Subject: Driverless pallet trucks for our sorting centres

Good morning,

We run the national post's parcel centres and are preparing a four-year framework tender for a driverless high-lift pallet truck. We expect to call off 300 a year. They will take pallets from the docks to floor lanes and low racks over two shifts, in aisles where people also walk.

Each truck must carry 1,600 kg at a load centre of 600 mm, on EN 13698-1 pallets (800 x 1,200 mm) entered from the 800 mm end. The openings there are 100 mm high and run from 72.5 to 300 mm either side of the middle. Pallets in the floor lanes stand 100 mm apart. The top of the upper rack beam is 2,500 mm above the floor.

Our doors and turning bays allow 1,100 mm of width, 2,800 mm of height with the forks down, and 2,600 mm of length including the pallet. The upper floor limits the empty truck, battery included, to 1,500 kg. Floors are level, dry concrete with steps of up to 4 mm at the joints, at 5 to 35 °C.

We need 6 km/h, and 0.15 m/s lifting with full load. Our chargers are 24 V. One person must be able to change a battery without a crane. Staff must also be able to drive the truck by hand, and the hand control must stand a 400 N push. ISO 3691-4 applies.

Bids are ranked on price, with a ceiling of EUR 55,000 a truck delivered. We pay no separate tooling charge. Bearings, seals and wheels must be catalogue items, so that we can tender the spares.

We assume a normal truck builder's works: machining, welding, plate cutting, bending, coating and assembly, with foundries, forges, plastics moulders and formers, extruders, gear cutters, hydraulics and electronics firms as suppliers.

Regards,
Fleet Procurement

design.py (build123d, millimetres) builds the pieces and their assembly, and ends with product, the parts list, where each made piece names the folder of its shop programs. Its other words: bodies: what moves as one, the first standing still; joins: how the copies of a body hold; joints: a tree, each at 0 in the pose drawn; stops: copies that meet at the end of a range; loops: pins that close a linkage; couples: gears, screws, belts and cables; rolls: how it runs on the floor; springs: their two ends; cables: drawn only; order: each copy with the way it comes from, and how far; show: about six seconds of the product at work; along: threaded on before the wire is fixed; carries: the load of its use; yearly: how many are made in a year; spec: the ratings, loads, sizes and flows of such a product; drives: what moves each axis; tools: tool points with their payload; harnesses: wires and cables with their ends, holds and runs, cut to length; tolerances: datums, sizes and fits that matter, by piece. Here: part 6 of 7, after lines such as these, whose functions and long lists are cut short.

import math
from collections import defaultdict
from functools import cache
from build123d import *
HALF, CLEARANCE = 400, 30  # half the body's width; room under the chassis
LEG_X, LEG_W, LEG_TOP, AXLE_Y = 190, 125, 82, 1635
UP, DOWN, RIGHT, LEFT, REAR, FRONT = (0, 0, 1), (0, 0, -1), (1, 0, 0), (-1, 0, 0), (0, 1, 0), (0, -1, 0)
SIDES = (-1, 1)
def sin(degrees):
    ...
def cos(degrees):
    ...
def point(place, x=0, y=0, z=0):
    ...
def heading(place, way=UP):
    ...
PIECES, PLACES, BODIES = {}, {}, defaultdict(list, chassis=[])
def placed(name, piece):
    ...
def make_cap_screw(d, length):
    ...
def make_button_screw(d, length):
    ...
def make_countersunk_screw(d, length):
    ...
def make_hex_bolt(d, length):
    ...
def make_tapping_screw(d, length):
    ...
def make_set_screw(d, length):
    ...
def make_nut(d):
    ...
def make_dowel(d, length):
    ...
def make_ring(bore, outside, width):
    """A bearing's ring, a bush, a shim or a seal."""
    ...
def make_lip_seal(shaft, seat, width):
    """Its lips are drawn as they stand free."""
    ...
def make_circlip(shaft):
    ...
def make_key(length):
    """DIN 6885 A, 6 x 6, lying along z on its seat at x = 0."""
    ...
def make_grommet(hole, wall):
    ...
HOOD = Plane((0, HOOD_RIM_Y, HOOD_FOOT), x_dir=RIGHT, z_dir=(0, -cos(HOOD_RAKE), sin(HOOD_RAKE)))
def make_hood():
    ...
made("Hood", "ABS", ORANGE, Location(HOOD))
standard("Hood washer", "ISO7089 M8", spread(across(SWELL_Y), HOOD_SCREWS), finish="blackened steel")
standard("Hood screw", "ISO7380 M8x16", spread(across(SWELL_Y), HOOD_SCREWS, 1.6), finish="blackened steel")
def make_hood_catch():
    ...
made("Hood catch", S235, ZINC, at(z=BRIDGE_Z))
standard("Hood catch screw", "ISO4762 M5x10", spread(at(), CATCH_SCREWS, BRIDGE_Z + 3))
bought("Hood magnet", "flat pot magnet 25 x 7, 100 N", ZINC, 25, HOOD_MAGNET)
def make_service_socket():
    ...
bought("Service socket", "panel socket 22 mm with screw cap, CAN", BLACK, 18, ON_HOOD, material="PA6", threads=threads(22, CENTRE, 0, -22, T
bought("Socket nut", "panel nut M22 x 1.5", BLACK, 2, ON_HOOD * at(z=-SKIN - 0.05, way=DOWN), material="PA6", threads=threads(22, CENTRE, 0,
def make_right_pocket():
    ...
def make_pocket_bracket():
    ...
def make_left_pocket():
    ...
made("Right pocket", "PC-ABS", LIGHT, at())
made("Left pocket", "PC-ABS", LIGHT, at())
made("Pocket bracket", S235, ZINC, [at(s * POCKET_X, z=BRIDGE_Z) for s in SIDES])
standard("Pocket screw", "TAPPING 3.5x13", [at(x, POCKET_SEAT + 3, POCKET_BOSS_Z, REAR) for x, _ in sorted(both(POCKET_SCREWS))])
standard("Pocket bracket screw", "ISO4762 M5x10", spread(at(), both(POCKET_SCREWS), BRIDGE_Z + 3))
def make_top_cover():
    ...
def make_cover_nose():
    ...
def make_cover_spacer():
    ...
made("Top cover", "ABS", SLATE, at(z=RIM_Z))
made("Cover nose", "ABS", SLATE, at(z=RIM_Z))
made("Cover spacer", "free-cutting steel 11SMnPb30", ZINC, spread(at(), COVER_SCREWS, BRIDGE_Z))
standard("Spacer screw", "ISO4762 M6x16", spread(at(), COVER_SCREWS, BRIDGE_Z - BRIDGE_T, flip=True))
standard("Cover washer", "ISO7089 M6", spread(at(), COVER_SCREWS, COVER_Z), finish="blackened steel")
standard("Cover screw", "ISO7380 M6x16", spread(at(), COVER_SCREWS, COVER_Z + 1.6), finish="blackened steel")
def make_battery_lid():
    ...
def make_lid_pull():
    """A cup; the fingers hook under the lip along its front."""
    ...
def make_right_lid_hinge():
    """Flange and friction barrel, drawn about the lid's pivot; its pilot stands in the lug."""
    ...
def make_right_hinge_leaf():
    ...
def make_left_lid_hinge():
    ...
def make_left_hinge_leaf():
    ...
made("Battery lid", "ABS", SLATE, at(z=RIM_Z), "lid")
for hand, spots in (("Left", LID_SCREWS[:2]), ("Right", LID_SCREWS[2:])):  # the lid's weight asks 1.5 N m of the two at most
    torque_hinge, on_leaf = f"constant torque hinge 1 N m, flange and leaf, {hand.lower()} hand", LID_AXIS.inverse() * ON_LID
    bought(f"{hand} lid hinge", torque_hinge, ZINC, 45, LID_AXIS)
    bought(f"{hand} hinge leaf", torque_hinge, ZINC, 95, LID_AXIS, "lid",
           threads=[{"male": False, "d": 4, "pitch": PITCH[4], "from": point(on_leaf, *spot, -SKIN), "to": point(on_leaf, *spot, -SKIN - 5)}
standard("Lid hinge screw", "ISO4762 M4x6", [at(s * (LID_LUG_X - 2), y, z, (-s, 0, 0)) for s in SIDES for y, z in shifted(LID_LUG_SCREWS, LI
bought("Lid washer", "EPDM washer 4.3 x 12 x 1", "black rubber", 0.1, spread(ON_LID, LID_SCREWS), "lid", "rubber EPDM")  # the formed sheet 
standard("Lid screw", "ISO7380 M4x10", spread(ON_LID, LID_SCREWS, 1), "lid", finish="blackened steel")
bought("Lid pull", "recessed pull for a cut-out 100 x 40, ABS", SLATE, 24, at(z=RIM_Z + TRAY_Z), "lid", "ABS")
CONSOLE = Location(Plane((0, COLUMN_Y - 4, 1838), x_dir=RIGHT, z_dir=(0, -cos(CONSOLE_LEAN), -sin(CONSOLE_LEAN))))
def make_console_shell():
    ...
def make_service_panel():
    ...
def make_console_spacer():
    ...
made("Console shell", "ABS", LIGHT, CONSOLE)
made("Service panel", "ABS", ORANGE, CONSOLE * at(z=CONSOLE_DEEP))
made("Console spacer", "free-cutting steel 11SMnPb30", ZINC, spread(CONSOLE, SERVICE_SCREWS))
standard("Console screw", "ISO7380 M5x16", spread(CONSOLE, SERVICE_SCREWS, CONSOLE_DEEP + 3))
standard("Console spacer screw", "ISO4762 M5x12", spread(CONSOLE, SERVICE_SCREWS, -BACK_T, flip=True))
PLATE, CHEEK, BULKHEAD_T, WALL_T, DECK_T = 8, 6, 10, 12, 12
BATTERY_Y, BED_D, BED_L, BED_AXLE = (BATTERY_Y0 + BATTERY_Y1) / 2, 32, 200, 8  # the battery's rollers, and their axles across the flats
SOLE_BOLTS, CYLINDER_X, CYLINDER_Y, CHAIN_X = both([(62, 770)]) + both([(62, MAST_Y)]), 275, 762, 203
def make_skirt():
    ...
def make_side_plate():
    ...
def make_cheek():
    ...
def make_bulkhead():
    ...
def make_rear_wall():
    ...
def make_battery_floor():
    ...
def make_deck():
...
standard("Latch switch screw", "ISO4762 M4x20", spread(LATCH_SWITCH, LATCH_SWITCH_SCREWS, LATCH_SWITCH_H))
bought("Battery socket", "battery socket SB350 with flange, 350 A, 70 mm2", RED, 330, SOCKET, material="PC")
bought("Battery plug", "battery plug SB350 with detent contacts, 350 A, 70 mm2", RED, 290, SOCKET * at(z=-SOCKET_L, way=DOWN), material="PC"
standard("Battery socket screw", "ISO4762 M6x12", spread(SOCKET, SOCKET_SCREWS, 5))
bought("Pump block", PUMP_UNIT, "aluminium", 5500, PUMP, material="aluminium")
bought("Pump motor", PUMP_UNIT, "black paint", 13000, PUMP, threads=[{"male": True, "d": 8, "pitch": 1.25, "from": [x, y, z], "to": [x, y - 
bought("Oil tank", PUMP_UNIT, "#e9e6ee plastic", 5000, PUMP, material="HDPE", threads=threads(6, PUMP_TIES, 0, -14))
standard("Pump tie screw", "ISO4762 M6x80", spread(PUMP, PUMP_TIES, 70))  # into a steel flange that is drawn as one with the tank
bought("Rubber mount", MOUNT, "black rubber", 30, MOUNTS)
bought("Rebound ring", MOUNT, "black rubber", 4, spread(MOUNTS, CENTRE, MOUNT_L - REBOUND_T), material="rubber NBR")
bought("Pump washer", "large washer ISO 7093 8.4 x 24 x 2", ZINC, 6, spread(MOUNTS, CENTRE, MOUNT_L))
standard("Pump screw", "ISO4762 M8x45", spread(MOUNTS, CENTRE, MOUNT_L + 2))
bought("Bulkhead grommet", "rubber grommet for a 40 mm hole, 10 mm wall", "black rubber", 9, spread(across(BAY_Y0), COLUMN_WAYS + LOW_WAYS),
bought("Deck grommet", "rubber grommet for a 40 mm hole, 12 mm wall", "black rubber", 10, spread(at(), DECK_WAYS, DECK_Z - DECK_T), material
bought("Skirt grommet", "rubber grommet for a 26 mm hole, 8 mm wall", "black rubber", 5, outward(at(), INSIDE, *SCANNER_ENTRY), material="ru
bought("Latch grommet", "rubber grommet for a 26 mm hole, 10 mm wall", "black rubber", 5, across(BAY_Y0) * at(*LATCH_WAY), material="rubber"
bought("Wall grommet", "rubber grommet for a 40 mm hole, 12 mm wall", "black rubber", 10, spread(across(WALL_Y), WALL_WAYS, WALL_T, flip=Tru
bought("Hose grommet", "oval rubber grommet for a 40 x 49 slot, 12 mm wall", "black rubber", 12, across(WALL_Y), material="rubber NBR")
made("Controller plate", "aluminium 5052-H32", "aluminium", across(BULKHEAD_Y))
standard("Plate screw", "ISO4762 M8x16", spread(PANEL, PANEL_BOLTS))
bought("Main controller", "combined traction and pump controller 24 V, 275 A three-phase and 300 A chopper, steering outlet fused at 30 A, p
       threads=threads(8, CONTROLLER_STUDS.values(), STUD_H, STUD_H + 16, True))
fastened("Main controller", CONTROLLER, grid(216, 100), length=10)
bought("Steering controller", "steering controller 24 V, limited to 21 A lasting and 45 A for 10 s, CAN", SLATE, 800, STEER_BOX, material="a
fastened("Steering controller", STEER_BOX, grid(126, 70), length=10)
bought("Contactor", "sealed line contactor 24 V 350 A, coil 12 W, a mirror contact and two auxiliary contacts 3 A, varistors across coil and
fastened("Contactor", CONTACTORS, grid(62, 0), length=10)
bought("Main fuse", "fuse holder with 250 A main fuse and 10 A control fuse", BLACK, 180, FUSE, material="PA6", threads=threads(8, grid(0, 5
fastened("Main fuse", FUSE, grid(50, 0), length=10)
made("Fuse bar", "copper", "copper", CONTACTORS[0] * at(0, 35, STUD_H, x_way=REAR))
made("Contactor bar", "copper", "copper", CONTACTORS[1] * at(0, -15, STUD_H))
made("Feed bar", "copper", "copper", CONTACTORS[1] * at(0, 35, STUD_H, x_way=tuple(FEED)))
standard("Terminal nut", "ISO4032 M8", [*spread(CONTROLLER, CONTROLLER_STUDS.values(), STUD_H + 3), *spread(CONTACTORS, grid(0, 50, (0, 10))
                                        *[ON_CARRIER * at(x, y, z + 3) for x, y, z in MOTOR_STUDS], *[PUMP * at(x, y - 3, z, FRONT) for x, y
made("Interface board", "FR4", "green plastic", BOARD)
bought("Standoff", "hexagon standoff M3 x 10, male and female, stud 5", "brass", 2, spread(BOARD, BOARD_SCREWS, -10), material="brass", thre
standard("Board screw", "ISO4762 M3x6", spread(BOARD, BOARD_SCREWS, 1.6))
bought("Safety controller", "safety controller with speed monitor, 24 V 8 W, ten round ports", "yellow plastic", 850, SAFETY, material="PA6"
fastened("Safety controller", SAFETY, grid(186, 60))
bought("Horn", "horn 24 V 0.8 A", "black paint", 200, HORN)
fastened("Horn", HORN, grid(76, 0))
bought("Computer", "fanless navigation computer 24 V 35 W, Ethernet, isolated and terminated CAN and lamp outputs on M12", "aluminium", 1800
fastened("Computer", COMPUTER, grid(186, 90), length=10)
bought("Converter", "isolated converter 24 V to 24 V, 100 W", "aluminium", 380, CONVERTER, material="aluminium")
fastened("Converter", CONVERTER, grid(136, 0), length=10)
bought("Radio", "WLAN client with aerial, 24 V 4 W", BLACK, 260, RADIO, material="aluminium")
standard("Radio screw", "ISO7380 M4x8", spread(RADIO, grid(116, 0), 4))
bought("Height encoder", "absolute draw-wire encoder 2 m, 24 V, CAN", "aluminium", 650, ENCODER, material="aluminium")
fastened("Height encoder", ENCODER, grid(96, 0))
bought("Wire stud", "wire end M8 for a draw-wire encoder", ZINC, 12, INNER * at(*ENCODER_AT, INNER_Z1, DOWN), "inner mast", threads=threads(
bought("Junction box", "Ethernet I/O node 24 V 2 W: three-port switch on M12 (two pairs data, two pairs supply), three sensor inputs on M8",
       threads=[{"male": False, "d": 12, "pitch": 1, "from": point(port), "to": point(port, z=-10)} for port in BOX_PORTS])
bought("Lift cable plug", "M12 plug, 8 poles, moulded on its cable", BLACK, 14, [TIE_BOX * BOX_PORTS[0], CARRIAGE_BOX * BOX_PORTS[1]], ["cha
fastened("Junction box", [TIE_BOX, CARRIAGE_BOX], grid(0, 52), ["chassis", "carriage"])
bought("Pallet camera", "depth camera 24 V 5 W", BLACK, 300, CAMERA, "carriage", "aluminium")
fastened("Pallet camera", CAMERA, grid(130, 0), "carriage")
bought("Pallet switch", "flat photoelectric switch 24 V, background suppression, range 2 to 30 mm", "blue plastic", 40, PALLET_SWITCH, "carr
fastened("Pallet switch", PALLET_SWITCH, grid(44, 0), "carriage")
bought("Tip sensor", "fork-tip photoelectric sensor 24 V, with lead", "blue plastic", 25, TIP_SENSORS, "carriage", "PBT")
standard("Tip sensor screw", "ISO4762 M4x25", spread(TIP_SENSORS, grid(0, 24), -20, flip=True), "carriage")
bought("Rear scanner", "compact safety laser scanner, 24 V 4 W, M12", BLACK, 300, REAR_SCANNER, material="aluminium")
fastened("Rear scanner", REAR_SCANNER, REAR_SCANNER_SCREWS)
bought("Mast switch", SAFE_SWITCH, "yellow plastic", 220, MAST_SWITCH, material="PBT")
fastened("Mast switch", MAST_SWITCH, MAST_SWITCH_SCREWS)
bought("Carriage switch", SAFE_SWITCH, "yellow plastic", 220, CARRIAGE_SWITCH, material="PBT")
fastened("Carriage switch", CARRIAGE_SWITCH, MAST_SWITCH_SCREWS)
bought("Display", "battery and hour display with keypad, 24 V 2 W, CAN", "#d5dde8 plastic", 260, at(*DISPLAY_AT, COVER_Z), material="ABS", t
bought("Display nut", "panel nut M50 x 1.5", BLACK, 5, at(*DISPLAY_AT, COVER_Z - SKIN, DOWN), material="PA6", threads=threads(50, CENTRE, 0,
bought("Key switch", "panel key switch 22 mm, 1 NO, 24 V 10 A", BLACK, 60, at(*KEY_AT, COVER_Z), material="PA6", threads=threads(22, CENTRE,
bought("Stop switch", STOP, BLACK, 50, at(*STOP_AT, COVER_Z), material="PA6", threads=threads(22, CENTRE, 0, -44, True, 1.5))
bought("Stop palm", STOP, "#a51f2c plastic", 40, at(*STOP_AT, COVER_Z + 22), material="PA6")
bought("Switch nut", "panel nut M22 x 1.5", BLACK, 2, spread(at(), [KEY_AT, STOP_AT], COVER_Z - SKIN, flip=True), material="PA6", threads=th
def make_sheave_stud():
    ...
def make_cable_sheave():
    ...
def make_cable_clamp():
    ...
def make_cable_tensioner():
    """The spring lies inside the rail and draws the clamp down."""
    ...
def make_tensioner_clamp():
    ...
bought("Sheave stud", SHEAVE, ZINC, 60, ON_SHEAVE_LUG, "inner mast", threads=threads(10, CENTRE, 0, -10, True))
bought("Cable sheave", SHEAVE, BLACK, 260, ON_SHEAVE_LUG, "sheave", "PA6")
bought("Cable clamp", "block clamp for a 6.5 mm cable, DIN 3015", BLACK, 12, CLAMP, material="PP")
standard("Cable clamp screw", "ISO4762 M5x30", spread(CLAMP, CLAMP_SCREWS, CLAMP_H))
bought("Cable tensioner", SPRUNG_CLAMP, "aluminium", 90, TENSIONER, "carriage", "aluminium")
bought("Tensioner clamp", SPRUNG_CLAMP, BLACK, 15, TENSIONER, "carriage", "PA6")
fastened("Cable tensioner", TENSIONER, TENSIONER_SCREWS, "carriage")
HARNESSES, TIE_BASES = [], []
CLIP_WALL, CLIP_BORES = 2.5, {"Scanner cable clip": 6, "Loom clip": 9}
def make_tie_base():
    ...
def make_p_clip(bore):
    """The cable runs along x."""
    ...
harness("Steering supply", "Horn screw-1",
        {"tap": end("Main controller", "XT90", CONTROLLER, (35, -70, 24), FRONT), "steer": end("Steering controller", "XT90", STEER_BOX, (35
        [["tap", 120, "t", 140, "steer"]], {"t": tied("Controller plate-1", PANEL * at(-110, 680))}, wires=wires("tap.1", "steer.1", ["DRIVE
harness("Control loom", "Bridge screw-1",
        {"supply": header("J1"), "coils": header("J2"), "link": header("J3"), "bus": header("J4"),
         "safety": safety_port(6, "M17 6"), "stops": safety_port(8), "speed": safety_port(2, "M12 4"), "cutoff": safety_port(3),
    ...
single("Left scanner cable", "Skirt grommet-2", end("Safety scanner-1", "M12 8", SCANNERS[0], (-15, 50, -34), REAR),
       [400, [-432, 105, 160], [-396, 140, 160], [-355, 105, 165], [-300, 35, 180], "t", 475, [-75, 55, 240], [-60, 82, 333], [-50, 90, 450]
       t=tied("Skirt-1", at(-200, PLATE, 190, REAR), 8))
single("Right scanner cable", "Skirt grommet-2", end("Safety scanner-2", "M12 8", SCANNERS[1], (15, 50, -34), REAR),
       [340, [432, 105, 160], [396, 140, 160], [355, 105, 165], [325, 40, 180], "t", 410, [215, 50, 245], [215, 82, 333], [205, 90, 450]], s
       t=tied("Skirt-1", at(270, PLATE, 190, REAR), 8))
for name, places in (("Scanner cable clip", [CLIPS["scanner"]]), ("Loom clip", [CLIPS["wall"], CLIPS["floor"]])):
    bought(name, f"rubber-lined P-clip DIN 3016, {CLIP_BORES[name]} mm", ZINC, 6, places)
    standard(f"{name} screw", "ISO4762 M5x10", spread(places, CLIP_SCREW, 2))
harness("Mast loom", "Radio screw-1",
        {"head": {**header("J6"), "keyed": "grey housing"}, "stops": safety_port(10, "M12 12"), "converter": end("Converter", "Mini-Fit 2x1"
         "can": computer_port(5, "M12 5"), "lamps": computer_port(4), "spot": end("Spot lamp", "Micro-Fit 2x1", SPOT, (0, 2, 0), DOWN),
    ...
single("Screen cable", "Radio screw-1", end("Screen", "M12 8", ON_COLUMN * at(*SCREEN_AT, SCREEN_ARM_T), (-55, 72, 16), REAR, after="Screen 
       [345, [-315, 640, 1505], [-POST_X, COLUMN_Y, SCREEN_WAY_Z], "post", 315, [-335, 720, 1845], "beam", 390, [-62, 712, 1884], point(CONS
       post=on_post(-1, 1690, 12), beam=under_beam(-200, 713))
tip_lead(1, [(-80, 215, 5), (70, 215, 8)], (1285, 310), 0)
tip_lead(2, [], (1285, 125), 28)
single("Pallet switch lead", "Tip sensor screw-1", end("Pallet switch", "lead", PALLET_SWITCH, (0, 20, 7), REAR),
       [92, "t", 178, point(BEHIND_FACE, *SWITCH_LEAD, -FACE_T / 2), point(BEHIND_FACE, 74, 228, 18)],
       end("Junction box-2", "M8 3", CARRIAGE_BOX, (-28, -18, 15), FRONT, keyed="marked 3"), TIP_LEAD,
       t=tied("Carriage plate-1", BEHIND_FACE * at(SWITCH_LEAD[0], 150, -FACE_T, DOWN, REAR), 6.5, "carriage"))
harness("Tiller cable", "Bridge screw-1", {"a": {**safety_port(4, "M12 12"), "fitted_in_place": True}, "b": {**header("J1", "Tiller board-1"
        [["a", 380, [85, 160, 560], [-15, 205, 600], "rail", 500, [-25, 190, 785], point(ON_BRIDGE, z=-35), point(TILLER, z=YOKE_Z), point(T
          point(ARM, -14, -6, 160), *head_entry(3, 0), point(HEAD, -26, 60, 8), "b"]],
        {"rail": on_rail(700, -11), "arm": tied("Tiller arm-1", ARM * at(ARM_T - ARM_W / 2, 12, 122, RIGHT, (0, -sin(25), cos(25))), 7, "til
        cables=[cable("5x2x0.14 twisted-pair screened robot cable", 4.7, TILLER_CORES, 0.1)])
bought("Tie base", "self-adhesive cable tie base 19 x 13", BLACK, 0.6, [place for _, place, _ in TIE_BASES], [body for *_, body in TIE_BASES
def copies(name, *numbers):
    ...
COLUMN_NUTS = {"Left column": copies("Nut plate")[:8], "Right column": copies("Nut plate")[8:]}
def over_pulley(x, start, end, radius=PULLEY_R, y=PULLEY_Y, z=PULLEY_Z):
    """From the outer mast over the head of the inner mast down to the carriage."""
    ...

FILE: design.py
CABLES = [
    # Two leaf chains BL534, pinned in their anchors once the mast is built, are drawn as ropes
    *[{"d": 15, "finish": "blackened steel", "through": over_pulley(s * CHAIN_X, UPPER_TIE_TOP + 60, point(ANCHORS[k + 2], z=60))} for k, s in enumerate(SIDES)],
    # The carriage's drag-chain cable, two pairs Ethernet and two pairs supply, is clamped at both ends and has a slack bow under the tensioner; it is drawn as a rope
    {"d": LIFT_CABLE_D, "finish": "black rubber",
     "through": [["chassis", point(PLACES["Lift cable plug"][0], z=PLUG_L), UP], ["chassis", point(CLAMP, 0, -12, CLAMP_H / 2), UP],
                 *over_pulley(SHEAVE_X, CLAMP_Z + 12, point(CARRIAGE, SHEAVE_X, SHEAVE_Y + SHEAVE_R, TENSIONER_AT[1] + 17), SHEAVE_R, SHEAVE_Y, SHEAVE_Z),
                 *[["carriage", point(CARRIAGE, x, SHEAVE_Y + SHEAVE_R, z), DOWN] for x, z in ((SHEAVE_X, TENSIONER_AT[1] - 17), (SHEAVE_X - 36, 443))],
                 ["carriage", point(PLACES["Lift cable plug"][1], z=PLUG_L), DOWN]]},
    # The height encoder's wire.
    {"d": 1, "finish": "steel", "through": [["chassis", point(ENCODER, z=94), UP], ["inner mast", point(PLACES["Wire stud"][0], z=14), UP]]},
]


# ---------------------------------------------------------------- order of assembly
def put(what, way, travel=60):
    """One step; a piece's name stands for all its copies."""
    names = [what] if isinstance(what, str) else what
    return {"put": [copy for name in names for copy in (copies(name) if name in PLACES else [name])], "from": list(way), "travel": travel}


def first(*what):
    return {"put": put(what, UP)["put"]}


def led(what, *moves):
    return {"put": put(what, UP)["put"], "path": [list(move) for move in moves]}


def fit(name, *numbers, travel=70, back=False, along_with=()):
    """Steps that bring copies in along their own axes."""
    ways = defaultdict(list)
    for k in numbers or range(1, len(PLACES[name]) + 1):
        ways[tuple(heading(PLACES[name][k - 1], DOWN if back else UP))] += [f"{piece}-{k}" for piece in (name, *along_with)]
    return [put(names, way, travel) for way, names in ways.items()]


def singly(name, travel):
    return [step for k in range(len(PLACES[name])) for step in fit(name, k + 1, travel=travel)]


def screwed(name, travel=70):
    return [*fit(name, travel=travel), *fit(f"{name} screw", travel=25)]


def bases_on(*hosts):
    return [step for k, (host, *_) in enumerate(TIE_BASES, 1) if host.rsplit("-", 1)[0] in hosts for step in fit("Tie base", k, travel=20)]


def sideways(name, travel=60):
    return [put(f"{name}-1", LEFT, travel), put(f"{name}-2", RIGHT, travel)]


def group(name, *steps):
    return {"group": name, "steps": list(steps)}


def roller_steps(k):
    a, b = 2 * k - 1, 2 * k
    return group(f"roller {k}", first(f"Load roller-{k}"), put([f"Roller bearing outer-{a}", f"Roller bearing inner-{a}"], LEFT), put([f"Roller bearing outer-{b}", f"Roller bearing inner-{b}"], RIGHT),
                 put(f"Roller axle-{k}", RIGHT, 110), put(f"Roller shim-{a}", LEFT), put(f"Roller shim-{b}", RIGHT))


def rocker_steps(k):
    a, b = 2 * k - 1, 2 * k
    return [roller_steps(a), roller_steps(b),
            group(f"rocker {k}", first(f"Rocker plate-{a}"), put(f"Rocker bush-{a}", LEFT), put(f"@roller {a}", RIGHT), put(f"@roller {b}", RIGHT), put(f"Rocker plate-{b}", RIGHT), put(f"Rocker bush-{b}", RIGHT)),
            {**put(f"@rocker {k}", DOWN, 120), "turn": {"at": [0, LEG_END, (CLEARANCE + LEG_TOP) / 2], "axis": RIGHT, "angle": -20}, "from": [0, cos(20), -sin(20)]}, put(f"Rocker pin-{k}", (SIDES[k - 1], 0, 0), 140)]


def cylinder_steps(k):
    return [group(f"gland {k}", first(f"Cylinder gland-{k}"), put(f"Gland guide ring-{k}", DOWN), put(f"Rod seal-{k}", UP), put(f"Rod wiper-{k}", UP), put(f"Gland seal-{k}", DOWN)),
            group(f"plunger {k}", first(f"Plunger-{k}"), put(f"Plunger end-{k}", UP), put(f"Stop tube-{k}", DOWN, 300), put(f"Stop collar-{k}", DOWN), put(f"Collar screw-{k}", DOWN), put(f"Collar guide ring-{k}", DOWN)),
            group(f"cylinder {k}", first(f"Cylinder barrel-{k}"), put(f"Cylinder base-{k}", DOWN), put(f"Cylinder head-{k}", UP), put(f"@plunger {k}", UP, 1700), put(f"@gland {k}", UP, 360), *fit("Bleed screw", k))]


def mast_roller_steps(*numbers):
    return [*fit("Mast roller ring", *numbers, along_with=["Mast roller tyre"]), *fit("Roller circlip", *numbers),
            *fit("Side roller shim", *numbers), *fit("Side roller holder", *numbers, along_with=["Side roller"])]


HEAD_UP, HEAD_DOWN, ARM_UP, CONSOLE_OUT = heading(HEAD), heading(HEAD, DOWN), heading(ARM), heading(CONSOLE)
ORDER = [
    # The chassis is welded and coated.
    first("Bulkhead"), put(copies("Leg plate", 1, 3), REAR), put("Leg bar", UP), put(copies("Leg plate", 2, 4), UP, 160), put("Leg nose", UP), put("Rear wall", UP, 160), put("Battery floor", UP, 800),
    put("Battery guide", UP), put("Lid lug", FRONT), put("Lid rail", UP), put("Rib", FRONT), put("Castor shelf", RIGHT), put("Deck", UP), put("Gear guard", DOWN), *sideways("Cheek"), *sideways("Side plate"), put("Battery stop", LEFT), put("Skirt", FRONT, 300),
    put("Bumper pad", FRONT), put("Hood tab", UP), put("Cable rail", UP, 200), put("Bridge ledge", UP), put("Foot plate", UP), put("Foot pad", DOWN), put("Foot apron", DOWN), put("Mast ledge", REAR),
    *bases_on("Skirt", "Battery floor", "Leg bar", "Bulkhead", "Side plate"), *rocker_steps(1), *rocker_steps(2), *fit("Rocker set screw"),
    group("castor", first("Castor plate", "Castor spring", "Castor ram", "Castor fork", "Castor wheel"), *singly("Castor shim", 120)), put("@castor", DOWN, 320), *fit("Castor bolt", travel=200),
    put(["Battery roller axle", "Battery roller"], UP), *fit("Battery roller screw"),
    put("Earthing strap", DOWN, 100), *[led(name, (0, -20, 0), (0, 0, -100)) for name in ("Earthing washer", "Earthing screw")],
    # The drive unit is built on a bench.
    group("steering motor", first("Steering motor", "Steering shaft"), put("Shaft key-3", heading(PINION, RIGHT)), put("Steering pinion", DOWN), put("Pinion washer", DOWN), *fit("Pinion screw")),
    group("traction motor", first("Traction motor", "Traction rotor"), put(copies("Shaft key", 1, 2), RIGHT), put(["Brake magnet", "Brake disc"], UP), *fit("Brake screw")),
    group("drive unit", first("Gear case", "Input pinion", "Layshaft", "Wheel shaft", "Taper cone", "Taper cup", "Wheel seal"), put("Drive wheel", LEFT, 160), *fit("Wheel bolt"),
          put("Ring gear", UP), put(["Slewing outer ring", "Slewing inner ring"], UP), *fit("Inner ring screw"), put("Drive carrier", UP), *fit("Outer ring screw"),
          put("@steering motor", UP, 100), *fit("Steering motor screw"), put(["Wheel angle sensor", "Sensor pinion"], UP, 90), *fit("Angle sensor screw"), put("@traction motor", UP, 100), *singly("Motor screw", 30)),
    # Controls, pump unit and grommets.
    group("panel", first("Controller plate"), *screwed("Main controller"), *screwed("Steering controller"), *screwed("Contactor"), *screwed("Main fuse"), put(["Fuse bar", "Contactor bar", "Feed bar"], FRONT),
          *bases_on("Controller plate"), *fit("Standoff"), *fit("Interface board"), *fit("Board screw")),
    led("@drive unit", (0, 0, 370), (0, -420, 0)), *singly("Carrier bolt", 40), put("@panel", UP, 560), *singly("Plate screw", 20),
    *fit("Bulkhead grommet", travel=16, back=True), *fit("Latch grommet", travel=16, back=True), *singly("Deck grommet", 25), *screwed("Battery socket"),
    group("pump", first("Pump block", "Pump motor", "Oil tank"), *singly("Pump tie screw", 85), *fit("Rubber mount", back=True), *fit("Rebound ring")),
    put("@pump", FRONT, 400), *fit("Pump washer", travel=25), *fit("Pump screw", travel=50), *screwed("Safety controller"), *screwed("Horn"), *fit("Terminal nut", travel=20),
    # The overhead frame.
    group("frame", first("Crossbeam"), put("Post", REAR), put("Nut bar", UP, 150), *fit("Post plug"), put("Console gusset", UP), put("Head panel", REAR), put("Console back", CONSOLE_OUT), put("Edge trim", REAR, 40), *bases_on("Post", "Crossbeam"),
          *fit("Console spacer"), led("Console spacer screw", [round(-16 * v, 2) for v in CONSOLE_OUT], [round(420 * v, 2) for v in heading(CONSOLE, REAR)])),
    put("@frame", UP, 900), *fit("Post screw"),
    group("roof", first("Roof rail"), put("Strut cap", DOWN), put("Roof strut", DOWN), put("Roof plate", DOWN), put("Laser post", UP), put("Laser plate", UP), put(["Navigation laser", "Laser head"], UP), *singly("Laser screw", 20)),
    put("@roof", FRONT, 120), *fit("Roof bolt"), *fit("Strut plug"), *fit("Rail plug"), put(["Spot lamp", "Spot lens"], FRONT), *fit("Spot screw", travel=20),
    *screwed("Computer"), *screwed("Converter"), *screwed("Radio", 20),
    # Masts, carriage and cylinders.
    group("carriage", first("Carriage plate"), put("Roller plate", FRONT), put("Anchor lug", FRONT), put("Carriage vane", FRONT), *fit("Roller stub", 5, 6, 7, 8), put("Fork heel", REAR), put("Fork bar", REAR), put("Fork conduit", UP), led("Fork", (0, 40, 0), (0, 0, 80)), put("Tip shoe", DOWN),
          *bases_on("Carriage plate"), *mast_roller_steps(5, 6, 7, 8), *screwed("Pallet camera"), *screwed("Pallet switch"), *fit("Junction box", 2), *fit("Junction box screw", 3, 4), *fit("Lift cable plug", 2, travel=20), put("Tip sensor", DOWN), *fit("Tip sensor screw"),
          put(["Cable tensioner", "Tensioner clamp"], FRONT), *fit("Cable tensioner screw"), put("Backrest", UP), *fit("Backrest bolt")),
    *[group(f"pulley {k}", first(f"Chain pulley-{k}"), *fit("Pulley bearing outer", k, along_with=["Pulley bearing inner"]),
            *fit("Pulley shim", 2 * k - 1, back=True), *fit("Pulley shim", 2 * k)) for k in (1, 2)],
    group("foot tie", first("Foot tie"), put("Height vane", UP), *fit("Foot tie dowel")),
    group("inner mast", first("Head tie"), put("Inner rail", DOWN), put("Pulley lug", DOWN), put("Sheave lug", DOWN), *fit("Roller stub", 1, 2, 3, 4), *mast_roller_steps(1, 2, 3, 4),
          put("@pulley 1", DOWN, 120), put("@pulley 2", DOWN, 120), *fit("Pulley pin", travel=56, back=True), *fit("Pulley circlip", travel=10),
          *fit("Sheave stud", along_with=["Cable sheave"]), *fit("Carriage stop"), *fit("Wire stud"), put("@carriage", DOWN, 800), put("@foot tie", DOWN, 280), *fit("Foot tie screw")),
    *cylinder_steps(1), *cylinder_steps(2),
    *[group(f"anchor {k}", first(f"Chain anchor-{k}"), put(f"Anchor nut-{k}", DOWN, 80)) for k in (1, 2, 3, 4)],
    group("mast", first("Mast sole"), put("Outer rail", UP), *sideways("Rail doubler"), put("Lower tie", FRONT), put("Upper tie", FRONT), put("Tie gusset", FRONT, 120), put("Clamp tab", UP), put("Hoisting eye", UP),
          put("@cylinder 1", UP, 1800), put("@cylinder 2", UP, 1800), *fit("Cylinder screw"), *fit("Port seal"), *fit("Burst valve"), *fit("Hose elbow"),
          *screwed("Height encoder"), *fit("Junction box", 1), *fit("Junction box screw", 1, 2), *fit("Lift cable plug", 1, travel=20), *fit("Cable clamp"), *fit("Cable clamp screw"), put("@inner mast", UP, 2100), *fit("Plunger bolt"),
          *[put(f"@anchor {k}", UP) for k in (1, 2, 3, 4)], *fit("Anchor load nut")),
    *fit("Tee block"), *fit("Tee screw"), *fit("Wall grommet"), *fit("Hose grommet", back=True), *screwed("Mast switch"), *screwed("Carriage switch"),
    *fit("Hose clamp", travel=30), *fit("Hose clamp screw", travel=60), *screwed("Loom clip"),
    led("@mast", (0, 0, 14), (0, 300, 0)), *fit("Pin hole plug"), *[led(name, (0, 0, 60), (0, 300, 0)) for name in ("Sole washer", "Sole bolt")], led("Mast shim", (0, -110, 0), (0, 0, 60), (0, -700, 0)), *fit("Tie washer"), *fit("Tie bolt"),
    led("Mast dowel", (0, 0, 40), (0, 300, 0)), *fit("Tie dowel"), *screwed("Rear scanner", 220), *screwed("Scanner cable clip"),
    # Columns, guard and what they carry.
    *[group(name.lower(), first(name), put(plates, REAR, 90)) for name, plates in COLUMN_NUTS.items()],
    *[led(f"@{name.lower()}", (0, -220, 0), (0, 0, 25), (s * 250, 0, 0)) for s, name in zip(SIDES, COLUMN_NUTS)], *fit("Column screw"), *fit("Column grommet"),
    group("mesh", first("Mesh edge-1"), put(["Cross wire", "Mesh bar"], RIGHT), put("Mesh edge-2", RIGHT), put("Upright wire", FRONT)),
    put("@mesh", FRONT), *[led(f"Mesh screw-{k}", (-200 * s, 0, 0), (0, 0, 500), (0, 400, 0)) for k, s in zip((1, 3), SIDES)], *fit("Mesh screw", 2, 4),
    *fit("Signal lamp"), *fit("Lamp screw"), put(["Button station", "Stop mushroom", "Start button", "Mode button"], FRONT), *fit("Station screw"),
    group("screen", first("Screen arm"), put(["Screen", "Screen glass"], FRONT), *fit("Screen screw")), put("@screen", FRONT), *fit("Screen arm screw"),
    # Bumper and scanners.
    group("bumper", first("Bumper plate"), put("Upper guard", UP, 120), put("Guard roof", UP), put("Guard strut", DOWN), put("Guard floor", DOWN), put("Lower guard", UP, 20),
          put("Safety scanner", DOWN, 180), *fit("Scanner screw")),
    put("@bumper", FRONT, 320), *fit("Bumper bolt"), *fit("Strap bolt"), *fit("Skirt grommet", travel=16, back=True),
    # The tiller is built on its bridge, on a bench. The press that sets the bare yoke bears on the lower inner ring.
    group("arm", first("Tiller arm"), put("Arm doubler", heading(ARM, REAR)), put("Head plate", HEAD_UP), *bases_on("Tiller arm")),
    group("yoke", first("Yoke base"), put("Spindle", DOWN), put("Strut lug", UP), put("Yoke lug", UP), put("Tilt vane", UP, 100), put("Swivel dog", FRONT),
          *[led(f"Pivot bush-{k}", (-10 * s, 0, 0), (0, 60, 0)) for k, s in enumerate(SIDES, 1)]),
    group("housing", first("Spindle housing"), put(["Spindle bearing outer-1", "Spindle bearing inner-1"], DOWN), put("Spindle sleeve", UP), put(["Spindle bearing outer-2", "Spindle bearing inner-2"], UP),
          *screwed("Swivel stop"), put("@yoke", UP, 120), put("Spindle circlip", DOWN, 40),
          put(["Strut tube", "Strut rod"], UP), *fit("Strut foot pin"), put("@arm", ARM_UP, 200), *fit("Pivot screw"), *fit("Tilt stop screw"), put("Strut spacer", heading(ARM, REAR)), *fit("Strut top pin"),
          put("Switch spacer", heading(ARM, REAR)), put("Tilt switch", heading(ARM, REAR)), *fit("Tilt switch screw")),
    group("upper shell", first("Upper shell"), *fit("Head button"), *fit("Head button nut")),
    group("grip", first("Head core"), put("Tiller grip", HEAD_UP)),
    group("lower shell", first("Lower shell"), put(["Throttle case", "Throttle shaft", "Reversing plunger"], HEAD_UP), *fit("Throttle screw"), put("@grip", HEAD_UP),
          put("Tiller spine", HEAD_DOWN), *fit("Spine screw"), *screwed("Tiller board")),
    group("tiller", first("Bridge"), put("Cover spacer", UP), *fit("Spacer screw"), *screwed("Hood catch"), *screwed("Pocket bracket"), put(["Right pocket", "Left pocket"], FRONT), *fit("Pocket screw"),
          put("@housing", UP), *fit("Housing screw"), put(["Tiller sensor", "Tiller sensor rotor"], DOWN, 40), *singly("Tiller sensor screw", 50)),
    put("@tiller", UP, 160), *fit("Bridge screw"), put("Right turret", RIGHT), put("Left turret", LEFT), *fit("Turret screw"),
    put("Right shroud", RIGHT), put("Left shroud", LEFT), *fit("Shroud screw"), put("@lower shell", HEAD_UP), *fit("Head grommet"), *fit("Head screw"), put("@upper shell", HEAD_UP), *fit("Shell screw"),
    *screwed("Thumbwheel", 40), put("Belly button", heading(HEAD, REAR)),
    # Battery and covers.
    group("top cover", first("Top cover"), put("Display", UP), *fit("Display nut"), put("Key switch", UP), put(["Stop switch", "Stop palm"], UP), *fit("Switch nut")),
    led("@top cover", (0, 75, 0), (0, 0, 70), (0, 120, 0), (820, 0, 0)), put("Cover nose", FRONT, 120), *fit("Cover washer"), *fit("Cover screw"),
    group("retainer", first("Battery retainer"), put(["Latch case", "Latch pin"], UP), *fit("Latch screw"), put("Latch switch", RIGHT), *fit("Latch switch screw")),
    put(["Battery", "Battery cells"], RIGHT, 820), put("@retainer", UP, 220), *[led(name, (0, 25, 0), (0, 0, 260)) for name in ("Retainer washer", "Retainer bolt")], led("Battery plug", (0, 40, 0), (0, 0, 200)),
    *[led([f"{hand} lid hinge", f"{hand} hinge leaf"], (-40 * s, 0, 0), (0, 0, 140)) for s, hand in zip(SIDES, ("Left", "Right"))],
    *[led(copies("Lid hinge screw", *screws), (-90 * s, 0, 0), (0, 0, 200)) for s, screws in zip(SIDES, ((1, 2), (3, 4)))],
    group("lid", first("Battery lid"), put("Lid pull", UP)), put("@lid", UP), *fit("Lid washer", travel=20), *fit("Lid screw", travel=20), put("Console shell", CONSOLE_OUT, 160), put("Service panel", CONSOLE_OUT), *fit("Console screw"),
    group("hood", first("Hood"), *fit("Hood magnet"), *fit("Service socket"), *fit("Socket nut")), put("@hood", tuple(HOOD.z_dir), 200), *fit("Hood washer"), *fit("Hood screw"),
    *fit("Cheek washer"), *fit("Cheek screw"), put("Pallet", REAR, 1250), put("Carton", UP), put("Carton lid", UP, 100),
]

if __name__ == "__main__":
    assembly = Compound(children=[
        *placed("Hood", make_hood()),  # Hood
        *placed("Hood washer", make_ring(8.4, 16, 1.6)),  # Hood washer
        *placed("Hood screw", make_button_screw(8, 16)),  # Hood screw
        *placed("Hood catch", make_hood_catch()),  # Hood catch
        *placed("Hood catch screw", make_cap_screw(5, 10)),  # Hood catch screw
        *placed("Hood magnet", make_ring(0, 25, 7)),  # Hood magnet
        *placed("Service socket", make_service_socket()),  # Service socket
        *placed("Socket nut", make_panel_nut(22)),  # Socket nut
        *placed("Right pocket", make_right_pocket()),  # Right pocket
        *placed("Left pocket", make_left_pocket()),  # Left pocket
        *placed("Pocket bracket", make_pocket_bracket()),  # Pocket bracket
        *placed("Pocket screw", make_tapping_screw(3.5, 13)),  # Pocket screw
        *placed("Pocket bracket screw", make_cap_screw(5, 10)),  # Pocket bracket screw
        *placed("Top cover", make_top_cover()),  # Top cover
        *placed("Cover nose", make_cover_nose()),  # Cover nose
        *placed("Cover spacer", make_cover_spacer()),  # Cover spacer
        *placed("Spacer screw", make_cap_screw(6, 16)),  # Spacer screw
        *placed("Cover washer", make_ring(6.4, 12, 1.6)),  # Cover washer
        *placed("Cover screw", make_button_screw(6, 16)),  # Cover screw
        *placed("Battery lid", make_battery_lid()),  # Battery lid
        *placed("Left lid hinge", make_left_lid_hinge()),  # Left lid hinge
        *placed("Left hinge leaf", make_left_hinge_leaf()),  # Left hinge leaf
        *placed("Right lid hinge", make_right_lid_hinge()),  # Right lid hinge
        *placed("Right hinge leaf", make_right_hinge_leaf()),  # Right hinge leaf
        *placed("Lid hinge screw", make_cap_screw(4, 6)),  # Lid hinge screw
        *placed("Lid washer", make_ring(4.3, 12, 1)),  # Lid washer
        *placed("Lid screw", make_button_screw(4, 10)),  # Lid screw
        *placed("Lid pull", make_lid_pull()),  # Lid pull
        *placed("Console shell", make_console_shell()),  # Console shell
        *placed("Service panel", make_service_panel()),  # Service panel
        *placed("Console spacer", make_console_spacer()),  # Console spacer
        *placed("Console screw", make_button_screw(5, 16)),  # Console screw
        *placed("Console spacer screw", make_cap_screw(5, 12)),  # Console spacer screw
        *placed("Bulkhead", make_bulkhead()),  # Bulkhead
        *placed("Skirt", make_skirt()),  # Skirt
        *placed("Side plate", make_side_plate()),  # Side plate
        *placed("Cheek", make_cheek()),  # Cheek
        *placed("Rear wall", make_rear_wall()),  # Rear wall
        *placed("Battery floor", make_battery_floor()),  # Battery floor
        *placed("Deck", make_deck()),  # Deck
        *placed("Gear guard", make_gear_guard()),  # Gear guard
        *placed("Rib", make_rib()),  # Rib
        *placed("Castor shelf", make_castor_shelf()),  # Castor shelf
        *placed("Bumper pad", make_bumper_pad()),  # Bumper pad
        *placed("Hood tab", make_hood_tab()),  # Hood tab
        *placed("Bridge ledge", make_bridge_ledge()),  # Bridge ledge
        *placed("Lid rail", make_lid_rail()),  # Lid rail
        *placed("Lid lug", make_lid_lug()),  # Lid lug
        *placed("Cable rail", make_cable_rail()),  # Cable rail
        *placed("Foot plate", make_foot_plate()),  # Foot plate
        *placed("Foot pad", make_foot_pad()),  # Foot pad
        *placed("Foot apron", make_foot_apron()),  # Foot apron
        *placed("Mast ledge", make_mast_ledge()),  # Mast ledge
        *placed("Leg bar", make_leg_bar()),  # Leg bar
        *placed("Leg plate", make_leg_plate()),  # Leg plate
        *placed("Leg nose", make_leg_nose()),  # Leg nose
        *placed("Earthing strap", make_earthing_strap()),  # Earthing strap
        *placed("Earthing washer", make_ring(6.4, 12, 1.6)),  # Earthing washer
        *placed("Earthing screw", make_cap_screw(6, 12)),  # Earthing screw
        *placed("Cheek washer", make_ring(8.4, 24, 2)),  # Cheek washer
        *placed("Cheek screw", make_button_screw(8, 10)),  # Cheek screw
        *placed("Rocker plate", make_rocker_plate()),  # Rocker plate
        *placed("Rocker pin", make_rocker_pin()),  # Rocker pin
        *placed("Roller axle", make_roller_axle()),  # Roller axle
        *placed("Rocker bush", make_ring(20.02, 23, 8)),  # Rocker bush
        *placed("Load roller", make_load_roller()),  # Load roller
        *placed("Roller bearing inner", make_ring(20, 28.6, 14)),  # Roller bearing inner
        *placed("Roller bearing outer", make_ring(28.7, 47, 14)),  # Roller bearing outer
        *placed("Roller shim", make_ring(20.1, 28, 1)),  # Roller shim
        *placed("Rocker set screw", make_set_screw(6, 16)),  # Rocker set screw
        *placed("Castor shim", make_castor_shim()),  # Castor shim
        *placed("Castor plate", make_castor_plate()),  # Castor plate
        *placed("Castor spring", make_ring(25, 50, CASTOR_SPRING)),  # Castor spring
        *placed("Castor ram", make_castor_ram()),  # Castor ram
        *placed("Castor bolt", make_hex_bolt(10, 35)),  # Castor bolt
        *placed("Castor fork", make_castor_fork()),  # Castor fork
        *placed("Castor wheel", make_castor_wheel()),  # Castor wheel
        *placed("Drive carrier", make_drive_carrier()),  # Drive carrier
        *placed("Ring gear", make_ring_gear()),  # Ring gear
        *placed("Steering pinion", make_steering_pinion()),  # Steering pinion
        *placed("Slewing inner ring", make_slewing_inner_ring()),  # Slewing inner ring
        *placed("Slewing outer ring", make_slewing_outer_ring()),  # Slewing outer ring
        *placed("Gear case", make_gear_case()),  # Gear case
        *placed("Input pinion", make_input_pinion()),  # Input pinion
        *placed("Layshaft", make_layshaft()),  # Layshaft
        *placed("Wheel shaft", make_wheel_shaft()),  # Wheel shaft
        *placed("Taper cone", make_taper_cone()),  # Taper cone
        *placed("Taper cup", make_taper_cup()),  # Taper cup
        *placed("Wheel seal", make_lip_seal(35, 72, 10)),  # Wheel seal
        *placed("Drive wheel", make_drive_wheel()),  # Drive wheel
        *placed("Traction motor", make_traction_motor()),  # Traction motor
        *placed("Traction rotor", make_traction_rotor()),  # Traction rotor
        *placed("Brake magnet", make_brake_magnet()),  # Brake magnet
        *placed("Brake disc", make_brake_disc()),  # Brake disc
        *placed("Steering motor", make_steering_motor()),  # Steering motor
        *placed("Steering shaft", make_steering_shaft()),  # Steering shaft
        *placed("Wheel angle sensor", make_wheel_angle_sensor()),  # Wheel angle sensor
        *placed("Sensor pinion", make_sensor_pinion()),  # Sensor pinion
        *placed("Shaft key", make_key(20)),  # Shaft key
        *placed("Pinion washer", make_ring(6.4, 25, 2)),  # Pinion washer
        *placed("Pinion screw", make_cap_screw(6, 16)),  # Pinion screw
        *placed("Carrier bolt", make_hex_bolt(12, 35)),  # Carrier bolt
        *placed("Inner ring screw", make_cap_screw(8, 55)),  # Inner ring screw
        *placed("Outer ring screw", make_cap_screw(8, 35)),  # Outer ring screw
        *placed("Motor screw", make_cap_screw(8, 25)),  # Motor screw
        *placed("Brake screw", make_cap_screw(6, 60)),  # Brake screw
        *placed("Steering motor screw", make_cap_screw(6, 20)),  # Steering motor screw
        *placed("Angle sensor screw", make_cap_screw(5, 12)),  # Angle sensor screw
        *placed("Wheel bolt", make_hex_bolt(12, 25)),  # Wheel bolt
        *placed("Mast sole", make_mast_sole()),  # Mast sole
        *placed("Outer rail", make_outer_rail()),  # Outer rail
        *placed("Rail doubler", make_rail_doubler()),  # Rail doubler
        *placed("Lower tie", make_lower_tie()),  # Lower tie
        *placed("Upper tie", make_upper_tie()),  # Upper tie
        *placed("Hoisting eye", make_hoisting_eye()),  # Hoisting eye
        *placed("Clamp tab", make_clamp_tab()),  # Clamp tab
        *placed("Tie gusset", make_tie_gusset()),  # Tie gusset
        *placed("Inner rail", make_inner_rail()),  # Inner rail
        *placed("Foot tie", make_foot_tie()),  # Foot tie
        *placed("Height vane", make_height_vane()),  # Height vane
        *placed("Head tie", make_head_tie()),  # Head tie
        *placed("Pulley lug", make_pulley_lug()),  # Pulley lug
        *placed("Sheave lug", make_sheave_lug()),  # Sheave lug
        *placed("Roller stub", make_roller_stub()),  # Roller stub
        *placed("Chain pulley", make_chain_pulley()),  # Chain pulley
        *placed("Pulley pin", make_pulley_pin()),  # Pulley pin
        *placed("Mast roller ring", make_ring(35, 55, MAST_ROLLER_W)),  # Mast roller ring
        *placed("Mast roller tyre", make_mast_roller_tyre()),  # Mast roller tyre
        *placed("Side roller shim", make_ring(18, 25, 1)),  # Side roller shim
        *placed("Side roller holder", make_side_roller_holder()),  # Side roller holder
        *placed("Side roller", make_side_roller()),  # Side roller
        *placed("Roller circlip", make_circlip(35)),  # Roller circlip
        *placed("Pulley bearing inner", make_ring(30, 44, PULLEY_BEARING_W)),  # Pulley bearing inner
        *placed("Pulley bearing outer", make_ring(44.1, 62, PULLEY_BEARING_W)),  # Pulley bearing outer
        *placed("Pulley shim", make_ring(30.1, 42, 3)),  # Pulley shim
        *placed("Pulley circlip", make_circlip(30)),  # Pulley circlip

        *placed("Chain anchor", make_chain_anchor()),  # Chain anchor
        *placed("Anchor nut", make_nut(16)),  # Anchor nut
        *placed("Anchor load nut", make_nut(16)),  # Anchor load nut
        *placed("Foot tie screw", make_countersunk_screw(6, 25)),  # Foot tie screw
        *placed("Foot tie dowel", make_dowel(8, 24)),  # Foot tie dowel
        *placed("Mast dowel", make_dowel(12, 28)),  # Mast dowel
        *placed("Tie dowel", make_dowel(12, 40)),  # Tie dowel
        *placed("Mast shim", make_mast_shim()),  # Mast shim
        *placed("Sole washer", make_ring(17, 30, 3)),  # Sole washer
        *placed("Sole bolt", make_hex_bolt(16, 55)),  # Sole bolt
        *placed("Tie washer", make_ring(17, 30, 3)),  # Tie washer
        *placed("Tie bolt", make_hex_bolt(16, 45)),  # Tie bolt
        *placed("Carriage stop", make_hex_bolt(16, 20)),  # Carriage stop
        *placed("Pin hole plug", make_plug(HOIST_PIN_HOLE, 26, 10)),  # Pin hole plug
        *placed("Cylinder base", make_cylinder_base()),  # Cylinder base
        *placed("Cylinder barrel", make_cylinder_barrel()),  # Cylinder barrel
        *placed("Cylinder head", make_cylinder_head()),  # Cylinder head
        *placed("Cylinder gland", make_cylinder_gland()),  # Cylinder gland
        *placed("Plunger", make_plunger()),  # Plunger
        *placed("Plunger end", make_plunger_end()),  # Plunger end
        *placed("Stop collar", make_stop_collar()),  # Stop collar
        *placed("Stop tube", make_stop_tube()),  # Stop tube
        *placed("Collar guide ring", make_guide_ring(BARREL_BORE - 2 * GUIDE_T, BARREL_BORE - 0.08)),  # Collar guide ring
        *placed("Gland guide ring", make_guide_ring(PLUNGER_D + 0.08, PLUNGER_D + 2 * GUIDE_T)),  # Gland guide ring
        *placed("Bleed screw", make_bleed_screw()),  # Bleed screw
        *placed("Rod seal", make_lip_seal(40, 50, 7)),  # Rod seal
        *placed("Rod wiper", make_ring(39.8, 50, 7)),  # Rod wiper
        *placed("Gland seal", make_ring(60, 64, 2)),  # Gland seal
        *placed("Port seal", make_ring(17.3, 23.8, PORT_SEAL)),  # Port seal
        *placed("Burst valve", make_burst_valve()),  # Burst valve
        *placed("Hose elbow", make_hose_elbow()),  # Hose elbow
        *placed("Tee block", make_tee_block()),  # Tee block
        *placed("Tee screw", make_cap_screw(6, 60)),  # Tee screw
        *placed("Hose clamp", make_hose_clamp()),  # Hose clamp
        *placed("Hose clamp screw", make_cap_screw(6, 55)),  # Hose clamp screw
        *placed("Cylinder screw", make_cap_screw(10, 25)),  # Cylinder screw
        *placed("Collar screw", make_cap_screw(12, 45)),  # Collar screw
        *placed("Plunger bolt", make_hex_bolt(12, 60)),  # Plunger bolt
        *placed("Carriage plate", make_carriage_plate()),  # Carriage plate
        *placed("Fork heel", make_fork_heel()),  # Fork heel
        *placed("Roller plate", make_roller_plate()),  # Roller plate
        *placed("Anchor lug", make_anchor_lug()),  # Anchor lug
        *placed("Carriage vane", make_carriage_vane()),  # Carriage vane
        *placed("Fork", make_fork()),  # Fork
        *placed("Fork bar", make_fork_bar()),  # Fork bar
        *placed("Fork conduit", make_fork_conduit()),  # Fork conduit
        *placed("Tip shoe", make_tip_shoe()),  # Tip shoe
        *placed("Backrest", make_backrest()),  # Backrest
        *placed("Backrest bolt", make_hex_bolt(10, 35)),  # Backrest bolt
        *placed("Pallet", make_pallet()),  # Pallet
        *placed("Carton", make_carton()),  # Carton
        *placed("Carton lid", make_carton_lid()),  # Carton lid
        *placed("Bridge", make_bridge()),  # Bridge
        *placed("Bridge screw", make_cap_screw(8, 20)),  # Bridge screw
        *placed("Spindle housing", make_spindle_housing()),  # Spindle housing
        *placed("Housing screw", make_cap_screw(6, 20)),  # Housing screw
        *placed("Swivel stop", make_swivel_stop()),  # Swivel stop
        *placed("Swivel stop screw", make_button_screw(6, 25)),  # Swivel stop screw
        *placed("Spindle bearing outer", make_ring(32.1, 47, 12)),  # Spindle bearing outer
        *placed("Spindle bearing inner", make_ring(25, 32, 12)),  # Spindle bearing inner
        *placed("Spindle sleeve", make_spindle_sleeve()),  # Spindle sleeve
        *placed("Spindle circlip", make_circlip(25)),  # Spindle circlip
        *placed("Tiller sensor", make_tiller_sensor()),  # Tiller sensor
        *placed("Tiller sensor rotor", make_ring(24.97, 40, 14)),  # Tiller sensor rotor
        *placed("Tiller sensor screw", make_cap_screw(5, 20)),  # Tiller sensor screw
        *placed("Spindle", make_spindle()),  # Spindle
        *placed("Yoke base", make_yoke_base()),  # Yoke base
        *placed("Yoke lug", make_yoke_lug()),  # Yoke lug
        *placed("Strut lug", make_strut_lug()),  # Strut lug
        *placed("Swivel dog", make_swivel_dog()),  # Swivel dog
        *placed("Tilt vane", make_tilt_vane()),  # Tilt vane
        *placed("Strut foot pin", make_dowel(8, 20)),  # Strut foot pin
        *placed("Pivot bush", make_pivot_bush()),  # Pivot bush
        *placed("Right turret", make_right_turret()),  # Right turret
        *placed("Left turret", make_left_turret()),  # Left turret
        *placed("Turret screw", make_cap_screw(5, 10)),  # Turret screw
        *placed("Tiller arm", make_tiller_arm()),  # Tiller arm
        *placed("Arm doubler", make_arm_doubler()),  # Arm doubler
        *placed("Head plate", make_head_plate()),  # Head plate
        *placed("Head grommet", make_head_grommet()),  # Head grommet
        *placed("Pivot screw", make_pivot_screw()),  # Pivot screw
        *placed("Tilt stop screw", make_cap_screw(8, 12)),  # Tilt stop screw
        *placed("Strut top pin", make_dowel(8, 55)),  # Strut top pin
        *placed("Strut spacer", make_ring(8.2, 12, 18)),  # Strut spacer
        *placed("Strut tube", make_strut_tube()),  # Strut tube
        *placed("Strut rod", make_strut_rod()),  # Strut rod
        *placed("Tilt switch", make_tilt_switch()),  # Tilt switch
        *placed("Switch spacer", make_ring(3.2, 7, SWITCH_SPACER)),  # Switch spacer
        *placed("Tilt switch screw", make_cap_screw(3, 20)),  # Tilt switch screw
        *placed("Right shroud", make_right_shroud()),  # Right shroud
        *placed("Left shroud", make_left_shroud()),  # Left shroud
        *placed("Shroud screw", make_cap_screw(4, 8)),  # Shroud screw
        *placed("Lower shell", make_lower_shell()),  # Lower shell
        *placed("Upper shell", make_upper_shell()),  # Upper shell
        *placed("Head core", make_head_core()),  # Head core
        *placed("Tiller grip", make_tiller_grip()),  # Tiller grip
        *placed("Tiller spine", make_tiller_spine()),  # Tiller spine
        *placed("Tiller board", make_tiller_board()),  # Tiller board
        *placed("Tiller board screw", make_tapping_screw(2.9, 9.5)),  # Tiller board screw
        *placed("Head screw", make_button_screw(6, 20)),  # Head screw
        *placed("Shell screw", make_tapping_screw(3.5, 16)),  # Shell screw
        *placed("Spine screw", make_tapping_screw(3.5, 22)),  # Spine screw
        *placed("Throttle case", make_throttle_case()),  # Throttle case
        *placed("Throttle shaft", make_throttle_shaft()),  # Throttle shaft
        *placed("Reversing plunger", make_dowel(8, 43)),  # Reversing plunger
        *placed("Throttle screw", make_button_screw(4, 10)),  # Throttle screw
        *placed("Thumbwheel", make_thumbwheel()),  # Thumbwheel
        *placed("Thumbwheel screw", make_button_screw(4, 8)),  # Thumbwheel screw
        *placed("Belly button", make_belly_button()),  # Belly button
        *placed("Head button", make_head_button()),  # Head button
        *placed("Head button nut", make_panel_nut(16)),  # Head button nut
        *placed("Bumper plate", make_bumper_plate()),  # Bumper plate
        *placed("Upper guard", make_upper_guard()),  # Upper guard
        *placed("Lower guard", make_lower_guard()),  # Lower guard
        *placed("Guard roof", make_guard_roof()),  # Guard roof
        *placed("Guard floor", make_guard_floor()),  # Guard floor
        *placed("Guard strut", make_guard_strut()),  # Guard strut
        *placed("Safety scanner", make_safety_scanner()),  # Safety scanner
        *placed("Scanner screw", make_button_screw(5, 12)),  # Scanner screw
        *placed("Bumper bolt", make_hex_bolt(10, 25)),  # Bumper bolt
        *placed("Strap bolt", make_hex_bolt(8, 16)),  # Strap bolt
        *placed("Post", make_post()),  # Post
        *placed("Crossbeam", make_crossbeam()),  # Crossbeam
        *placed("Edge trim", make_edge_trim()),  # Edge trim
        *placed("Console back", make_console_back()),  # Console back
        *placed("Console gusset", make_console_gusset()),  # Console gusset
        *placed("Head panel", make_head_panel()),  # Head panel
        *placed("Nut bar", make_nut_bar()),  # Nut bar
        *placed("Post plug", make_post_plug()),  # Post plug
        *placed("Post screw", make_cap_screw(12, 16)),  # Post screw
        *placed("Left column", make_left_column()),  # Left column
        *placed("Right column", make_right_column()),  # Right column
        *placed("Nut plate", make_nut_plate()),  # Nut plate
        *placed("Column screw", make_button_screw(4, 8)),  # Column screw
        *placed("Roof strut", make_roof_strut()),  # Roof strut
        *placed("Strut cap", make_strut_cap()),  # Strut cap
        *placed("Roof rail", make_roof_rail()),  # Roof rail
        *placed("Roof plate", make_roof_plate()),  # Roof plate
        *placed("Laser post", make_laser_post()),  # Laser post
        *placed("Laser plate", make_laser_plate()),  # Laser plate
        *placed("Roof bolt", make_cap_screw(10, 20)),  # Roof bolt
        *placed("Strut plug", make_plug(18, 22, 4)),  # Strut plug
        *placed("Rail plug", make_plug(20, 25, 10)),  # Rail plug
        *placed("Navigation laser", make_navigation_laser()),  # Navigation laser
        *placed("Laser head", make_laser_head()),  # Laser head
        *placed("Laser screw", make_cap_screw(5, 12)),  # Laser screw
        *placed("Mesh edge", make_mesh_edge()),  # Mesh edge
        *placed("Cross wire", make_cross_wire()),  # Cross wire
        *placed("Mesh bar", make_mesh_bar()),  # Mesh bar
        *placed("Upright wire", make_upright_wire()),  # Upright wire
        *placed("Mesh screw", make_button_screw(4, 10)),  # Mesh screw
        *placed("Signal lamp", make_signal_lamp()),  # Signal lamp
        *placed("Lamp screw", make_button_screw(4, 12)),  # Lamp screw
        *placed("Button station", make_button_station()),  # Button station
        *placed("Stop mushroom", make_mushroom(40)),  # Stop mushroom
        *placed("Start button", make_dowel(22, 6)),  # Start button
        *placed("Mode button", make_dowel(22, 6)),  # Mode button
        *placed("Station screw", make_button_screw(4, 12)),  # Station screw
        *placed("Column grommet", make_grommet(24, COLUMN_T)),  # Column grommet
        *placed("Screen arm", make_screen_arm()),  # Screen arm
        *placed("Screen", make_screen()),  # Screen
        *placed("Screen glass", make_screen_glass()),  # Screen glass
        *placed("Screen screw", make_button_screw(4, 12)),  # Screen screw
        *placed("Screen arm screw", make_button_screw(4, 12)),  # Screen arm screw
        *placed("Spot lamp", make_spot_lamp()),  # Spot lamp
        *placed("Spot lens", make_ring(0, 64, 4)),  # Spot lens
        *placed("Spot screw", make_cap_screw(5, 10)),  # Spot screw
        *placed("Battery guide", make_battery_guide()),  # Battery guide
        *placed("Battery stop", make_battery_stop()),  # Battery stop
        *placed("Battery roller axle", make_battery_roller_axle()),  # Battery roller axle
        *placed("Battery roller", make_ring(12.1, BED_D, BED_L)),  # Battery roller
        *placed("Battery roller screw", make_cap_screw(5, 16)),  # Battery roller screw
        *placed("Battery", make_battery()),  # Battery
        *placed("Battery cells", make_battery_cells()),  # Battery cells
        *placed("Battery retainer", make_battery_retainer()),  # Battery retainer
        *placed("Retainer washer", make_ring(10.5, 20, 2)),  # Retainer washer
        *placed("Retainer bolt", make_hex_bolt(10, 20)),  # Retainer bolt
        *placed("Latch case", make_latch_case()),  # Latch case
        *placed("Latch pin", make_latch_pin()),  # Latch pin
        *placed("Latch screw", make_cap_screw(6, 12)),  # Latch screw
        *placed("Latch switch", make_latch_switch()),  # Latch switch
        *placed("Latch switch screw", make_cap_screw(4, 20)),  # Latch switch screw
        *placed("Battery socket", make_battery_socket()),  # Battery socket
        *placed("Battery plug", make_battery_plug()),  # Battery plug
        *placed("Battery socket screw", make_cap_screw(6, 12)),  # Battery socket screw
        *placed("Pump block", make_pump_block()),  # Pump block
        *placed("Pump motor", make_pump_motor()),  # Pump motor
        *placed("Oil tank", make_oil_tank()),  # Oil tank
        *placed("Pump tie screw", make_cap_screw(6, 80)),  # Pump tie screw
        *placed("Rubber mount", make_rubber_mount()),  # Rubber mount
        *placed("Rebound ring", make_ring(MOUNT_SLEEVE, 24, REBOUND_T)),  # Rebound ring
        *placed("Pump washer", make_ring(8.4, 24, 2)),  # Pump washer
        *placed("Pump screw", make_cap_screw(8, 45)),  # Pump screw
        *placed("Bulkhead grommet", make_grommet(40, BULKHEAD_T)),  # Bulkhead grommet
        *placed("Deck grommet", make_grommet(40, DECK_T)),  # Deck grommet
        *placed("Skirt grommet", make_grommet(26, PLATE)),  # Skirt grommet
        *placed("Latch grommet", make_grommet(26, BULKHEAD_T)),  # Latch grommet
        *placed("Wall grommet", make_grommet(40, WALL_T)),  # Wall grommet
        *placed("Hose grommet", make_hose_grommet()),  # Hose grommet
        *placed("Controller plate", make_controller_plate()),  # Controller plate
        *placed("Plate screw", make_cap_screw(8, 16)),  # Plate screw
        *placed("Main controller", make_main_controller()),  # Main controller
        *placed("Main controller screw", make_cap_screw(5, 10)),  # Main controller screw
        *placed("Steering controller", make_steering_controller()),  # Steering controller
        *placed("Steering controller screw", make_cap_screw(5, 10)),  # Steering controller screw
        *placed("Contactor", make_contactor()),  # Contactor
        *placed("Contactor screw", make_cap_screw(5, 10)),  # Contactor screw
        *placed("Main fuse", make_main_fuse()),  # Main fuse
        *placed("Main fuse screw", make_cap_screw(5, 10)),  # Main fuse screw
        *placed("Fuse bar", make_fuse_bar()),  # Fuse bar
        *placed("Contactor bar", make_contactor_bar()),  # Contactor bar
        *placed("Feed bar", make_feed_bar()),  # Feed bar
        *placed("Terminal nut", make_nut(8)),  # Terminal nut
        *placed("Interface board", make_interface_board()),  # Interface board
        *placed("Standoff", make_standoff()),  # Standoff
        *placed("Board screw", make_cap_screw(3, 6)),  # Board screw
        *placed("Safety controller", make_safety_controller()),  # Safety controller
        *placed("Safety controller screw", make_cap_screw(5, 12)),  # Safety controller screw
        *placed("Horn", make_horn()),  # Horn
        *placed("Horn screw", make_cap_screw(5, 12)),  # Horn screw
        *placed("Computer", make_computer()),  # Computer
        *placed("Computer screw", make_cap_screw(5, 10)),  # Computer screw
        *placed("Converter", make_converter()),  # Converter
        *placed("Converter screw", make_cap_screw(5, 10)),  # Converter screw
        *placed("Radio", make_radio()),  # Radio
        *placed("Radio screw", make_button_screw(4, 8)),  # Radio screw
        *placed("Height encoder", make_height_encoder()),  # Height encoder
        *placed("Height encoder screw", make_cap_screw(5, 12)),  # Height encoder screw
        *placed("Wire stud", make_wire_stud()),  # Wire stud
        *placed("Junction box", make_junction_box()),  # Junction box
        *placed("Lift cable plug", make_lift_cable_plug()),  # Lift cable plug
        *placed("Junction box screw", make_cap_screw(5, 12)),  # Junction box screw
        *placed("Pallet camera", make_pallet_camera()),  # Pallet camera
        *placed("Pallet camera screw", make_cap_screw(5, 12)),  # Pallet camera screw
        *placed("Pallet switch", make_pallet_switch()),  # Pallet switch
        *placed("Pallet switch screw", make_cap_screw(5, 12)),  # Pallet switch screw
        *placed("Tip sensor", make_tip_sensor()),  # Tip sensor
        *placed("Tip sensor screw", make_cap_screw(4, 25)),  # Tip sensor screw
        *placed("Rear scanner", make_rear_scanner()),  # Rear scanner
        *placed("Rear scanner screw", make_cap_screw(5, 12)),  # Rear scanner screw
        *placed("Mast switch", make_mast_switch()),  # Mast switch
        *placed("Mast switch screw", make_cap_screw(5, 12)),  # Mast switch screw
        *placed("Carriage switch", make_mast_switch()),  # Carriage switch
        *placed("Carriage switch screw", make_cap_screw(5, 12)),  # Carriage switch screw
        *placed("Display", make_display()),  # Display
        *placed("Display nut", make_panel_nut(50)),  # Display nut
        *placed("Key switch", make_key_switch()),  # Key switch
        *placed("Stop switch", make_stop_switch()),  # Stop switch
        *placed("Stop palm", make_mushroom(80)),  # Stop palm
        *placed("Switch nut", make_panel_nut(22)),  # Switch nut
        *placed("Sheave stud", make_sheave_stud()),  # Sheave stud
        *placed("Cable sheave", make_cable_sheave()),  # Cable sheave
        *placed("Cable clamp", make_cable_clamp()),  # Cable clamp
        *placed("Cable clamp screw", make_cap_screw(5, 30)),  # Cable clamp screw
        *placed("Cable tensioner", make_cable_tensioner()),  # Cable tensioner
        *placed("Tensioner clamp", make_tensioner_clamp()),  # Tensioner clamp
        *placed("Cable tensioner screw", make_cap_screw(5, 12)),  # Cable tensioner screw
        *placed("Scanner cable clip", make_p_clip(CLIP_BORES["Scanner cable clip"])),  # Scanner cable clip
        *placed("Scanner cable clip screw", make_cap_screw(5, 10)),  # Scanner cable clip screw
        *placed("Loom clip", make_p_clip(CLIP_BORES["Loom clip"])),  # Loom clip
        *placed("Loom clip screw", make_cap_screw(5, 10)),  # Loom clip screw
        *placed("Tie base", make_tie_base()),  # Tie base
    ])
